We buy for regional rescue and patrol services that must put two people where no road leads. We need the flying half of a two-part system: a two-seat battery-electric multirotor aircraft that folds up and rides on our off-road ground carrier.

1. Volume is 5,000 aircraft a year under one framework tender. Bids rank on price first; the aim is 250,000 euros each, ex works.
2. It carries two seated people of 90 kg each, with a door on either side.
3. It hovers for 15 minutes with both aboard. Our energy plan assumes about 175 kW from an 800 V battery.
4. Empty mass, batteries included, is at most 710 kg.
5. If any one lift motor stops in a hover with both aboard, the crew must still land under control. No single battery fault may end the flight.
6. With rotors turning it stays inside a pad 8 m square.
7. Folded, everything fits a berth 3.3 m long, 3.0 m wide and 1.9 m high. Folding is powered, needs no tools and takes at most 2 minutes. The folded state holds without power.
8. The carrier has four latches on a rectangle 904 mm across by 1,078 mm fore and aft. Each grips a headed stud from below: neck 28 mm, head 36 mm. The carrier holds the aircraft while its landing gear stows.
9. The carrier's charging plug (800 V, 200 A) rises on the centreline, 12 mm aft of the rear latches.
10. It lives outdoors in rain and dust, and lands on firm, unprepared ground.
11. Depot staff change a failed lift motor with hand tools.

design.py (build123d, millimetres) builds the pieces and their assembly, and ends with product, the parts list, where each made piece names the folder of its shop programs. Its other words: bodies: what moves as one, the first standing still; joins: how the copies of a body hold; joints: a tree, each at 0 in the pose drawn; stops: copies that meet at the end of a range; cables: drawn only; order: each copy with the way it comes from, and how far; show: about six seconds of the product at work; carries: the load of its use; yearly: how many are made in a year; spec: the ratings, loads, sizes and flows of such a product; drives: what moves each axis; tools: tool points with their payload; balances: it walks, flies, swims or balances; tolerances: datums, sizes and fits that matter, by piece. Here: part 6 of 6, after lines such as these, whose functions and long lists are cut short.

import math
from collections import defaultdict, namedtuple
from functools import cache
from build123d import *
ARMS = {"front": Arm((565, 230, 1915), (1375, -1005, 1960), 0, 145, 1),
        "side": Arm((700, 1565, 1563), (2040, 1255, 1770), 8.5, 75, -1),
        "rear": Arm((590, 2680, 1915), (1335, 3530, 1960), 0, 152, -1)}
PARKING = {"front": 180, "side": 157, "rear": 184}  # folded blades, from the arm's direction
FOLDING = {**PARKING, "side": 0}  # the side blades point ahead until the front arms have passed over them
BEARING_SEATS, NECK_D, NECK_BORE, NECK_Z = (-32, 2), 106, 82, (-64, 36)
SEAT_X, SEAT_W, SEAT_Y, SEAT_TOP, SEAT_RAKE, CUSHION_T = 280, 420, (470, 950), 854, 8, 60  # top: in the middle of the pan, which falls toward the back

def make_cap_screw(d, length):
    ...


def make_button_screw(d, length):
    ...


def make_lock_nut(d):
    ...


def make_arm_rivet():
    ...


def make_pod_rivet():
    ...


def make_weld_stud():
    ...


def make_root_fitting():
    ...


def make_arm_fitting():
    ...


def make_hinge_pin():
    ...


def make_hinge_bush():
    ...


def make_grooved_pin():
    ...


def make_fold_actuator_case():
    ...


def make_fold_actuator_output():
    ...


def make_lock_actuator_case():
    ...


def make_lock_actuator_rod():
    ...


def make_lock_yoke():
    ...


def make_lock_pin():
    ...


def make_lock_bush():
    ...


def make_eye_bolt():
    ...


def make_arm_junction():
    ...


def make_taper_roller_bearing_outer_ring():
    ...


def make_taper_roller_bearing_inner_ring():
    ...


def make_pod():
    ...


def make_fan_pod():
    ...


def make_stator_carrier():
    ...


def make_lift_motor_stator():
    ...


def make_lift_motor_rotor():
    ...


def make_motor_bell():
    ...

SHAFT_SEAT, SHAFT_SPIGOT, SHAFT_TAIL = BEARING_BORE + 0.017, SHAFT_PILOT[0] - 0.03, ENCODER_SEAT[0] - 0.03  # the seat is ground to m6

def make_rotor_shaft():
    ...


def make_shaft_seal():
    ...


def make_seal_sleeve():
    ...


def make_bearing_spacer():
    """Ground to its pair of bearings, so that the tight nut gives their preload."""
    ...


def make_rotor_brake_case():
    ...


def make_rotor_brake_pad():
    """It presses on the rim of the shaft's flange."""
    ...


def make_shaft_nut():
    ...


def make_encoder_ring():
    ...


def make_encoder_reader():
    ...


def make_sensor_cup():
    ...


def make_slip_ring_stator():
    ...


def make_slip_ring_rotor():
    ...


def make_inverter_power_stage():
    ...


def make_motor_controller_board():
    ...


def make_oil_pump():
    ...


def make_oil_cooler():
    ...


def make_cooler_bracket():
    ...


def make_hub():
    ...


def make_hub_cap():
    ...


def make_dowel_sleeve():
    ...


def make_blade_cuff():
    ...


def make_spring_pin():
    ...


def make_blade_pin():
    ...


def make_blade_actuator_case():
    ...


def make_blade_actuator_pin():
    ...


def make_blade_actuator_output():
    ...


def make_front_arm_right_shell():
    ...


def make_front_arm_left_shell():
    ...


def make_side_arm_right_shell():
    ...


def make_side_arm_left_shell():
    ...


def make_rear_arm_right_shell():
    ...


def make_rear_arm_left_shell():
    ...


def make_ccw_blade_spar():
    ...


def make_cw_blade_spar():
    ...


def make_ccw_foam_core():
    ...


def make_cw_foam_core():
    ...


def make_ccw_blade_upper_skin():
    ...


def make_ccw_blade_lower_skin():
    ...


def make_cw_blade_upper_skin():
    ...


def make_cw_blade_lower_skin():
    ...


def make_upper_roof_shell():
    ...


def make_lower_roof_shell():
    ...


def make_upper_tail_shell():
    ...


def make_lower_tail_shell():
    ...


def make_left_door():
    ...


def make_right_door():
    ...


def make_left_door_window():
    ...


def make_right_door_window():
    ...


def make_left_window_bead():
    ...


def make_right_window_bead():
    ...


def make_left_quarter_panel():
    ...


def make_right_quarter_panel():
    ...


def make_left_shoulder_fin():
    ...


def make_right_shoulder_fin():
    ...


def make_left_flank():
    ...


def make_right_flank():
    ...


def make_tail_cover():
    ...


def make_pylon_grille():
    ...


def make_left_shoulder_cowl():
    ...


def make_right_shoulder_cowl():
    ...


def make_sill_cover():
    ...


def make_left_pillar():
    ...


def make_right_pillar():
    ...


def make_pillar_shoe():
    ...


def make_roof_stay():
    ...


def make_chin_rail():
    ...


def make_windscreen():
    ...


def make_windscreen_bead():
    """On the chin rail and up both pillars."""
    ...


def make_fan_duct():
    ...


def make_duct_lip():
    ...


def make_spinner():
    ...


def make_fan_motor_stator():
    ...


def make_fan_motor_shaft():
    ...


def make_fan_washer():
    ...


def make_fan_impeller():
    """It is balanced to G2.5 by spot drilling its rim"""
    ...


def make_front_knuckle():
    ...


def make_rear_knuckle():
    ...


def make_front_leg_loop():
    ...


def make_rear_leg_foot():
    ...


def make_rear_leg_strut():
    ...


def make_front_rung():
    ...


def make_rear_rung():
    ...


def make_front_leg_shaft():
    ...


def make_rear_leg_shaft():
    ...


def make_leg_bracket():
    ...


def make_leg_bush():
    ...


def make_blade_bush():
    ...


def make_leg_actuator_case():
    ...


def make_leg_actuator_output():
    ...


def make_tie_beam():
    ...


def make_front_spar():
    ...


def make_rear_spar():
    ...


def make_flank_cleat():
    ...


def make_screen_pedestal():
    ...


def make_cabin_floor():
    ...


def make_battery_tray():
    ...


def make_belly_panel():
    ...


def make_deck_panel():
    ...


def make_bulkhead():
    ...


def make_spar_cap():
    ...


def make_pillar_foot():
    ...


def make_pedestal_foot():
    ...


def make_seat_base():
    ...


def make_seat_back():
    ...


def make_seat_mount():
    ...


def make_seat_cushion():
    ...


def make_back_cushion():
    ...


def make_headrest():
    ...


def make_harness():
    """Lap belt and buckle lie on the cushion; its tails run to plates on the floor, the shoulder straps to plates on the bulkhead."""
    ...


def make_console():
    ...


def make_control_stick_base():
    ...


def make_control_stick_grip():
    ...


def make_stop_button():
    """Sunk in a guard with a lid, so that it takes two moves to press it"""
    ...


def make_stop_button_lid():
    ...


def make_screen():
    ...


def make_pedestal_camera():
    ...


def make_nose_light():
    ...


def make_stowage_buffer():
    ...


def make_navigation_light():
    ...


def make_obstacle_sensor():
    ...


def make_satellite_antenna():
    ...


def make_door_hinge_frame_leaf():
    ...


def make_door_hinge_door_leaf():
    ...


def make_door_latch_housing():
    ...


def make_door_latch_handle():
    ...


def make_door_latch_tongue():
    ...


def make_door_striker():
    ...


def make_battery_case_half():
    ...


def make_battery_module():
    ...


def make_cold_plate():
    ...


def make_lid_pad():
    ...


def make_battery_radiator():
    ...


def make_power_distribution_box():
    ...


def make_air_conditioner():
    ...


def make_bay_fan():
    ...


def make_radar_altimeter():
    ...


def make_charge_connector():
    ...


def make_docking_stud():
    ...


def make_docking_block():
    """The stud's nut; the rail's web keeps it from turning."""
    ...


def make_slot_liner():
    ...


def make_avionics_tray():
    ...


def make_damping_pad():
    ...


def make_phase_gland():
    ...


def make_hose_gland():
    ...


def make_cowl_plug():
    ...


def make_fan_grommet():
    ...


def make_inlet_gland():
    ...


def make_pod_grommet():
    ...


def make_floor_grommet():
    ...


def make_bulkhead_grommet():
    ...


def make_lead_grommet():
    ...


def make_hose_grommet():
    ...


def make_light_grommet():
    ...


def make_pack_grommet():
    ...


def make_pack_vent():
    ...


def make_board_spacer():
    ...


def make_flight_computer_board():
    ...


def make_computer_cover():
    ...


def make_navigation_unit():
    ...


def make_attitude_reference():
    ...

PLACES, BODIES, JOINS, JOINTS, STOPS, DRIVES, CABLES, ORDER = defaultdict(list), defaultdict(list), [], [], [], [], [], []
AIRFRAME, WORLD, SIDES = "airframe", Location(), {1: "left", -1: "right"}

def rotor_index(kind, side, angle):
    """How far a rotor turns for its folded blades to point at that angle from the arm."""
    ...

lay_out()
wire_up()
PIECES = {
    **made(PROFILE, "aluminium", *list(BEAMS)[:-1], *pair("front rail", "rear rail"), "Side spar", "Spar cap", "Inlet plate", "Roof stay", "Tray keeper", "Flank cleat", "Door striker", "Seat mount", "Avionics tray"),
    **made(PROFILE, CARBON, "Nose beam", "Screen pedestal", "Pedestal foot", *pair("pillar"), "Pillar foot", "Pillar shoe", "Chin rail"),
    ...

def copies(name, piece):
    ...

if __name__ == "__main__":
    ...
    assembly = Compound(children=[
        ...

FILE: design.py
        *copies("Tie beam", make_tie_beam()),  # Tie beam
        *copies("Front spar", make_front_spar()),  # Front spar
        *copies("Rear spar", make_rear_spar()),  # Rear spar
        *copies("Spar cap", make_spar_cap()),  # Spar cap
        *copies("Inlet gland", make_inlet_gland()),  # Inlet gland
        *copies("Docking block", make_docking_block()),  # Docking block
        *copies("Cabin floor", make_cabin_floor()),  # Cabin floor
        *copies("Bulkhead", make_bulkhead()),  # Bulkhead
        *copies("Floor grommet", make_floor_grommet()),  # Floor grommet
        *copies("Lead grommet", make_lead_grommet()),  # Lead grommet
        *copies("Bulkhead grommet", make_bulkhead_grommet()),  # Bulkhead grommet
        *copies("Front leg loop", make_front_leg_loop()),  # Front leg loop
        *copies("Front rung", make_front_rung()),  # Front rung
        *copies("Front knuckle", make_front_knuckle()),  # Front knuckle
        *copies("Leg bracket", make_leg_bracket()),  # Leg bracket
        *copies("Leg bush", make_leg_bush()),  # Leg bush
        *copies("Leg actuator case", make_leg_actuator_case()),  # Leg actuator case
        *copies("Leg actuator output", make_leg_actuator_output()),  # Leg actuator output
        *copies("Front leg shaft", make_front_leg_shaft()),  # Front leg shaft
        *copies("Grooved pin", make_grooved_pin()),  # Grooved pin
        *copies("Screw M12x25 with thread lock", make_cap_screw(12, 25)),  # Screw M12x25 with thread lock
        *copies("Screw M8x20 with thread lock", make_cap_screw(8, 20)),  # Screw M8x20 with thread lock
        *copies("Rear leg foot", make_rear_leg_foot()),  # Rear leg foot
        *copies("Rear leg strut", make_rear_leg_strut()),  # Rear leg strut
        *copies("Rear rung", make_rear_rung()),  # Rear rung
        *copies("Rear knuckle", make_rear_knuckle()),  # Rear knuckle
        *copies("Rear leg shaft", make_rear_leg_shaft()),  # Rear leg shaft
        *copies("Damping pad", make_damping_pad()),  # Damping pad
        *copies("Avionics tray", make_avionics_tray()),  # Avionics tray
        *copies("Board spacer", make_board_spacer()),  # Board spacer
        *copies("Flight computer board", make_flight_computer_board()),  # Flight computer board
        *copies("Screw M3x12 with thread lock", make_cap_screw(3, 12)),  # Screw M3x12 with thread lock
        *copies("Computer cover", make_computer_cover()),  # Computer cover
        *copies("Navigation unit", make_navigation_unit()),  # Navigation unit
        *copies("Attitude reference", make_attitude_reference()),  # Attitude reference
        *copies("Screw M4x8 with thread lock", make_cap_screw(4, 8)),  # Screw M4x8 with thread lock
        *copies("Console", make_console()),  # Console
        *copies("Control stick base", make_control_stick_base()),  # Control stick base
        *copies("Control stick grip", make_control_stick_grip()),  # Control stick grip
        *copies("Stop button", make_stop_button()),  # Stop button
        *copies("Stop button lid", make_stop_button_lid()),  # Stop button lid
        *copies("Pedestal foot", make_pedestal_foot()),  # Pedestal foot
        *copies("Screen pedestal", make_screen_pedestal()),  # Screen pedestal
        *copies("Screw M6x60 with thread lock", make_cap_screw(6, 60)),  # Screw M6x60 with thread lock
        *copies("Lock nut M6", make_lock_nut(6)),  # Lock nut M6
        *copies("Screen", make_screen()),  # Screen
        *copies("Pedestal camera", make_pedestal_camera()),  # Pedestal camera
        *copies("Seat base", make_seat_base()),  # Seat base
        *copies("Seat mount", make_seat_mount()),  # Seat mount
        *copies("Screw M8x16 with thread lock", make_cap_screw(8, 16)),  # Screw M8x16 with thread lock
        *copies("Lock nut M8", make_lock_nut(8)),  # Lock nut M8
        *copies("Seat back", make_seat_back()),  # Seat back
        *copies("Back cushion", make_back_cushion()),  # Back cushion
        *copies("Harness", make_harness()),  # Harness
        *copies("Screw M8x30 with thread lock", make_cap_screw(8, 30)),  # Screw M8x30 with thread lock
        *copies("Screw M8x60 with thread lock", make_cap_screw(8, 60)),  # Screw M8x60 with thread lock
        *copies("Screw M8x80 with thread lock", make_cap_screw(8, 80)),  # Screw M8x80 with thread lock
        *copies("Seat cushion", make_seat_cushion()),  # Seat cushion
        *copies("Headrest", make_headrest()),  # Headrest
        *copies("Battery tray", make_battery_tray()),  # Battery tray
        *copies("Battery case half", make_battery_case_half()),  # Battery case half
        *copies("Pack vent", make_pack_vent()),  # Pack vent
        *copies("Battery module", make_battery_module()),  # Battery module
        *copies("Cold plate", make_cold_plate()),  # Cold plate
        *copies("Lid pad", make_lid_pad()),  # Lid pad
        *copies("Pack grommet", make_pack_grommet()),  # Pack grommet
        *copies("Power distribution box", make_power_distribution_box()),  # Power distribution box
        *copies("Screw M8x12 with thread lock", make_cap_screw(8, 12)),  # Screw M8x12 with thread lock
        *copies("Air conditioner", make_air_conditioner()),  # Air conditioner
        *copies("Left shoulder cowl", make_left_shoulder_cowl()),  # Left shoulder cowl
        *copies("Right shoulder cowl", make_right_shoulder_cowl()),  # Right shoulder cowl
        *copies("Belly panel", make_belly_panel()),  # Belly panel
        *copies("Radar altimeter", make_radar_altimeter()),  # Radar altimeter
        *copies("Charge connector", make_charge_connector()),  # Charge connector
        *copies("Screw M6x20 with thread lock", make_cap_screw(6, 20)),  # Screw M6x20 with thread lock
        *copies("Screw M6x12 with thread lock", make_cap_screw(6, 12)),  # Screw M6x12 with thread lock
        *copies("Docking stud", make_docking_stud()),  # Docking stud
        *copies("Screw M12x50 with thread lock", make_cap_screw(12, 50)),  # Screw M12x50 with thread lock
        *copies("Lower roof shell", make_lower_roof_shell()),  # Lower roof shell
        *copies("Lower tail shell", make_lower_tail_shell()),  # Lower tail shell
        *copies("Arm junction", make_arm_junction()),  # Arm junction
        *copies("Sill cover", make_sill_cover()),  # Sill cover
        *copies("Deck panel", make_deck_panel()),  # Deck panel
        *copies("Flank cleat", make_flank_cleat()),  # Flank cleat
        *copies("Door striker", make_door_striker()),  # Door striker
        *copies("Left flank", make_left_flank()),  # Left flank
        *copies("Bay fan", make_bay_fan()),  # Bay fan
        *copies("Battery radiator", make_battery_radiator()),  # Battery radiator
        *copies("Slot liner", make_slot_liner()),  # Slot liner
        *copies("Button screw M5x10 with thread lock", make_button_screw(5, 10)),  # Button screw M5x10 with thread lock
        *copies("Left quarter panel", make_left_quarter_panel()),  # Left quarter panel
        *copies("Left shoulder fin", make_left_shoulder_fin()),  # Left shoulder fin
        *copies("Stowage buffer", make_stowage_buffer()),  # Stowage buffer
        *copies("Roof stay", make_roof_stay()),  # Roof stay
        *copies("Pillar foot", make_pillar_foot()),  # Pillar foot
        *copies("Left pillar", make_left_pillar()),  # Left pillar
        *copies("Pillar shoe", make_pillar_shoe()),  # Pillar shoe
        *copies("Right flank", make_right_flank()),  # Right flank
        *copies("Right quarter panel", make_right_quarter_panel()),  # Right quarter panel
        *copies("Right shoulder fin", make_right_shoulder_fin()),  # Right shoulder fin
        *copies("Right pillar", make_right_pillar()),  # Right pillar
        *copies("Tail cover", make_tail_cover()),  # Tail cover
        *copies("Pylon grille", make_pylon_grille()),  # Pylon grille
        *copies("Chin rail", make_chin_rail()),  # Chin rail
        *copies("Nose light", make_nose_light()),  # Nose light
        *copies("Root fitting", make_root_fitting()),  # Root fitting
        *copies("Hinge bush", make_hinge_bush()),  # Hinge bush
        *copies("Lock bush", make_lock_bush()),  # Lock bush
        *copies("Fold actuator case", make_fold_actuator_case()),  # Fold actuator case
        *copies("Fold actuator output", make_fold_actuator_output()),  # Fold actuator output
        *copies("Button screw M8x20 with thread lock", make_button_screw(8, 20)),  # Button screw M8x20 with thread lock
        *copies("Screw M10x160 with thread lock", make_cap_screw(10, 160)),  # Screw M10x160 with thread lock
        *copies("Button screw M6x10 with thread lock", make_button_screw(6, 10)),  # Button screw M6x10 with thread lock
        *copies("Eye bolt", make_eye_bolt()),  # Eye bolt
        *copies("Screw M10x16 with thread lock", make_cap_screw(10, 16)),  # Screw M10x16 with thread lock
        *copies("Cowl plug", make_cowl_plug()),  # Cowl plug
        *copies("Upper roof shell", make_upper_roof_shell()),  # Upper roof shell
        *copies("Screw M5x50 with thread lock", make_cap_screw(5, 50)),  # Screw M5x50 with thread lock
        *copies("Screw M5x16 with thread lock", make_cap_screw(5, 16)),  # Screw M5x16 with thread lock
        *copies("Upper tail shell", make_upper_tail_shell()),  # Upper tail shell
        *copies("Satellite antenna", make_satellite_antenna()),  # Satellite antenna
        *copies("Left door", make_left_door()),  # Left door
        *copies("Left window bead", make_left_window_bead()),  # Left window bead
        *copies("Left door window", make_left_door_window()),  # Left door window
        *copies("Door latch housing", make_door_latch_housing()),  # Door latch housing
        *copies("Door latch handle", make_door_latch_handle()),  # Door latch handle
        *copies("Door hinge frame leaf", make_door_hinge_frame_leaf()),  # Door hinge frame leaf
        *copies("Door hinge door leaf", make_door_hinge_door_leaf()),  # Door hinge door leaf
        *copies("Door latch tongue", make_door_latch_tongue()),  # Door latch tongue
        *copies("Right door", make_right_door()),  # Right door
        *copies("Right window bead", make_right_window_bead()),  # Right window bead
        *copies("Right door window", make_right_door_window()),  # Right door window
        *copies("Windscreen bead", make_windscreen_bead()),  # Windscreen bead
        *copies("Windscreen", make_windscreen()),  # Windscreen
        *copies("Arm fitting", make_arm_fitting()),  # Arm fitting
        *copies("Lock actuator case", make_lock_actuator_case()),  # Lock actuator case
        *copies("Lock actuator rod", make_lock_actuator_rod()),  # Lock actuator rod
        *copies("Button screw M6x16 with thread lock", make_button_screw(6, 16)),  # Button screw M6x16 with thread lock
        *copies("Lock yoke", make_lock_yoke()),  # Lock yoke
        *copies("Button screw M6x20 with thread lock", make_button_screw(6, 20)),  # Button screw M6x20 with thread lock
        *copies("Front arm right shell", make_front_arm_right_shell()),  # Front arm right shell
        *copies("Front arm left shell", make_front_arm_left_shell()),  # Front arm left shell
        *copies("Weld stud", make_weld_stud()),  # Weld stud
        *copies("Pod", make_pod()),  # Pod
        *copies("Arm rivet", make_arm_rivet()),  # Arm rivet
        *copies("Pod rivet", make_pod_rivet()),  # Pod rivet
        *copies("Light grommet", make_light_grommet()),  # Light grommet
        *copies("Navigation light", make_navigation_light()),  # Navigation light
        *copies("Inverter power stage", make_inverter_power_stage()),  # Inverter power stage
        *copies("Motor controller board", make_motor_controller_board()),  # Motor controller board
        *copies("Screw M3x8 with thread lock", make_cap_screw(3, 8)),  # Screw M3x8 with thread lock
        *copies("Stator carrier", make_stator_carrier()),  # Stator carrier
        *copies("Hose grommet", make_hose_grommet()),  # Hose grommet
        *copies("Phase gland", make_phase_gland()),  # Phase gland
        *copies("Hose gland", make_hose_gland()),  # Hose gland
        *copies("Rotor brake case", make_rotor_brake_case()),  # Rotor brake case
        *copies("Rotor brake pad", make_rotor_brake_pad()),  # Rotor brake pad
        *copies("Taper roller bearing outer ring", make_taper_roller_bearing_outer_ring()),  # Taper roller bearing outer ring
        *copies("Taper roller bearing inner ring", make_taper_roller_bearing_inner_ring()),  # Taper roller bearing inner ring
        *copies("Shaft seal", make_shaft_seal()),  # Shaft seal
        *copies("Rotor shaft", make_rotor_shaft()),  # Rotor shaft
        *copies("Bearing spacer", make_bearing_spacer()),  # Bearing spacer
        *copies("Seal sleeve", make_seal_sleeve()),  # Seal sleeve
        *copies("Shaft nut", make_shaft_nut()),  # Shaft nut
        *copies("Encoder ring", make_encoder_ring()),  # Encoder ring
        *copies("Sensor cup", make_sensor_cup()),  # Sensor cup
        *copies("Encoder reader", make_encoder_reader()),  # Encoder reader
        *copies("Slip ring stator", make_slip_ring_stator()),  # Slip ring stator
        *copies("Slip ring rotor", make_slip_ring_rotor()),  # Slip ring rotor
        *copies("Screw M5x12 with thread lock", make_cap_screw(5, 12)),  # Screw M5x12 with thread lock
        *copies("Screw M8x25 with thread lock", make_cap_screw(8, 25)),  # Screw M8x25 with thread lock
        *copies("Lift motor stator", make_lift_motor_stator()),  # Lift motor stator
        *copies("Motor bell", make_motor_bell()),  # Motor bell
        *copies("Lift motor rotor", make_lift_motor_rotor()),  # Lift motor rotor
        *copies("Pod grommet", make_pod_grommet()),  # Pod grommet
        *copies("Oil pump", make_oil_pump()),  # Oil pump
        *copies("Cooler bracket", make_cooler_bracket()),  # Cooler bracket
        *copies("Oil cooler", make_oil_cooler()),  # Oil cooler
        *copies("Hinge pin", make_hinge_pin()),  # Hinge pin
        *copies("Lock pin", make_lock_pin()),  # Lock pin
        *copies("Screw M6x50 with thread lock", make_cap_screw(6, 50)),  # Screw M6x50 with thread lock
        *copies("Hub", make_hub()),  # Hub
        *copies("Blade bush", make_blade_bush()),  # Blade bush
        *copies("Dowel sleeve", make_dowel_sleeve()),  # Dowel sleeve
        *copies("Hub cap", make_hub_cap()),  # Hub cap
        *copies("Blade cuff", make_blade_cuff()),  # Blade cuff
        *copies("Blade pin", make_blade_pin()),  # Blade pin
        *copies("Screw M10x30 with thread lock", make_cap_screw(10, 30)),  # Screw M10x30 with thread lock
        *copies("Blade actuator case", make_blade_actuator_case()),  # Blade actuator case
        *copies("Blade actuator output", make_blade_actuator_output()),  # Blade actuator output
        *copies("Blade actuator pin", make_blade_actuator_pin()),  # Blade actuator pin
        *copies("CW blade lower skin", make_cw_blade_lower_skin()),  # CW blade lower skin
        *copies("CW blade spar", make_cw_blade_spar()),  # CW blade spar
        *copies("CW foam core", make_cw_foam_core()),  # CW foam core
        *copies("CW blade upper skin", make_cw_blade_upper_skin()),  # CW blade upper skin
        *copies("Spring pin", make_spring_pin()),  # Spring pin
        *copies("Screw M12x85 with thread lock", make_cap_screw(12, 85)),  # Screw M12x85 with thread lock
        *copies("Lock nut M12", make_lock_nut(12)),  # Lock nut M12
        *copies("CCW blade lower skin", make_ccw_blade_lower_skin()),  # CCW blade lower skin
        *copies("CCW blade spar", make_ccw_blade_spar()),  # CCW blade spar
        *copies("CCW foam core", make_ccw_foam_core()),  # CCW foam core
        *copies("CCW blade upper skin", make_ccw_blade_upper_skin()),  # CCW blade upper skin
        *copies("Side arm right shell", make_side_arm_right_shell()),  # Side arm right shell
        *copies("Side arm left shell", make_side_arm_left_shell()),  # Side arm left shell
        *copies("Fan pod", make_fan_pod()),  # Fan pod
        *copies("Obstacle sensor", make_obstacle_sensor()),  # Obstacle sensor
        *copies("Fan grommet", make_fan_grommet()),  # Fan grommet
        *copies("Fan duct", make_fan_duct()),  # Fan duct
        *copies("Fan motor stator", make_fan_motor_stator()),  # Fan motor stator
        *copies("Fan motor shaft", make_fan_motor_shaft()),  # Fan motor shaft
        *copies("Fan impeller", make_fan_impeller()),  # Fan impeller
        *copies("Fan washer", make_fan_washer()),  # Fan washer
        *copies("Spinner", make_spinner()),  # Spinner
        *copies("Duct lip", make_duct_lip()),  # Duct lip
        *copies("Rear arm right shell", make_rear_arm_right_shell()),  # Rear arm right shell
        *copies("Rear arm left shell", make_rear_arm_left_shell()),  # Rear arm left shell
    ])


def each(*endings, share=1.0):
    """The joints whose names end so, at that share of their range."""
    return {j["name"]: share * j.get("range", [0, 360])[1] for j in JOINTS if j["name"].endswith(endings)}


def parked(turns, angles):
    """Each rotor after so many turns, indexed for folding."""
    return {f"{kind} {hand} rotor": 360 * turns + rotor_index(kind, side, angles[kind]) for kind in ARMS for side, hand in SIDES.items()}


SIDE_BRAKES = [f"side {hand} rotor brake" for hand in SIDES.values()]

product = {
    "name": "Two-seat folding hexacopter eVTOL aircraft",
    "yearly": 5000,
    "pieces": PIECES,
    "bodies": BODIES,
    # Glue is epoxy on frame, arms, blades and motors, and elastic polyurethane between panels, glazing, grommets and metal
    "joins": JOINS,
    "joints": JOINTS,
    "stops": STOPS,
    "drives": DRIVES,
    # Rails, one set on each side:
    #   800 V, 300 A: a pack of four modules, two 70 mm2 cores, then contactors, precharge and branch fuses in its distribution box; charged through two more cores
    #     a box feeds the three rotors that turn one way: the front and rear ones of its side and the middle one of the other
    #     a cross-tie of two 70 mm2 cores, with a fuse and a contactor at each end, lets either pack carry all six to a landing, 220 A
    #   24 V, 60 A: the converter in each box; the looms carry it with CAN A and CAN B; two link looms join the boxes, each with one bus and 24 V through diodes
    # Lift motors, 36 A in a hover and 92 A at peak from the rail: two screened 16 mm2 cores by the arm's junction to the inverter power stage, six 10 mm2 phase wires
    # Motor controller boards, conformally coated, each plug keyed to its own socket: the flight loom; each drives its power stage, parking brake, oil pump and position light, and reads its encoder and obstacle sensor by their own leads
    # Parking brakes, 24 N m: they stay on or off without power, and go on only when the rotor stands
    # Blade actuators and their lock pins, 0.5 A: own drivers, encoders and switches, fed from that board through the slip ring and the hollow shaft
    # Yaw fans, 8 A: own inverters and Hall encoders; power from the side pods' terminals, commands by a low-voltage CAN lead from the board
    # Fold and lock actuators, 3 A together: own drivers, brakes, encoders and lock switches, on the folding loom
    # Leg actuators, 3 A: own drivers, brakes and encoders, each on a lead from a box; bay fans, 1.3 A, coolant pumps, 0.8 A, and the air conditioner, 2 A at 800 V, likewise
    # Flight computers, navigation units, attitude reference, screen, camera, radar and nose light: a lead each, shared out between the boxes; the stick has one to each box; antennas: coaxial leads
    # Earth: a strap from each box to its own screw in the frame; the screens bond pods, fans and air conditioner to the boxes
    # Stop button, under its lid: a contact and a lead for each box open the coil circuits of both packs' contactors, which cuts every drive; a broken lead drops one pack only
    "cables": CABLES,
    "order": ORDER,
    "balances": True,
    "tools": [{"on": f"Seat cushion-{k + 1}", "at": [side * SEAT_X, sum(SEAT_Y) / 2, SEAT_TOP + CUSHION_T], "payload_kg": 90} for k, side in enumerate(SIDES)],
    "carries": [{"on": ["Seat base-1", "Seat base-2"], "newtons": 1770}],
    "show": [{"move": {**parked(3, FOLDING), **each("fan", share=6), "stick.tilt": 12}, "seconds": 2.6, "steady": True},
             {"move": {**each("lock", "brake"), "stick.tilt": 0}, "seconds": 0.3},
             {"move": each("1 fold", "2 fold"), "seconds": 0.7},
             {"move": {f"{kind} {hand} arm fold": ARMS[kind].fold for kind in ("side", "rear") for hand in SIDES.values()}, "seconds": 1.1},
             {"move": {**each("front left arm fold", "front right arm fold", "left leg"), **each(*SIDE_BRAKES, share=0)}, "seconds": 1.1},
             {"move": {**parked(3, PARKING), **each("right leg")}, "seconds": 1},
             {"move": each(*SIDE_BRAKES), "seconds": 0.2}],
    # The bearing seats are drawn at the middles of P7 and m6, so their bands lie evenly about the drawn sizes
    "tolerances": {"Stator carrier": {"features": [{"at": [0, 0, seat + way * 8], "size": "JS7"} for way, seat in zip((-1, 1), BEARING_SEATS)]},
                   "Rotor shaft": {"features": [{"at": [SHAFT_SEAT / 2, 0, 0], "size": "JS6"}]}},
    "spec": {"grams": 710000, "volts": 800, "watts": 175000, "run_hours": 0.25, "use": "aircraft, outdoor"},
}
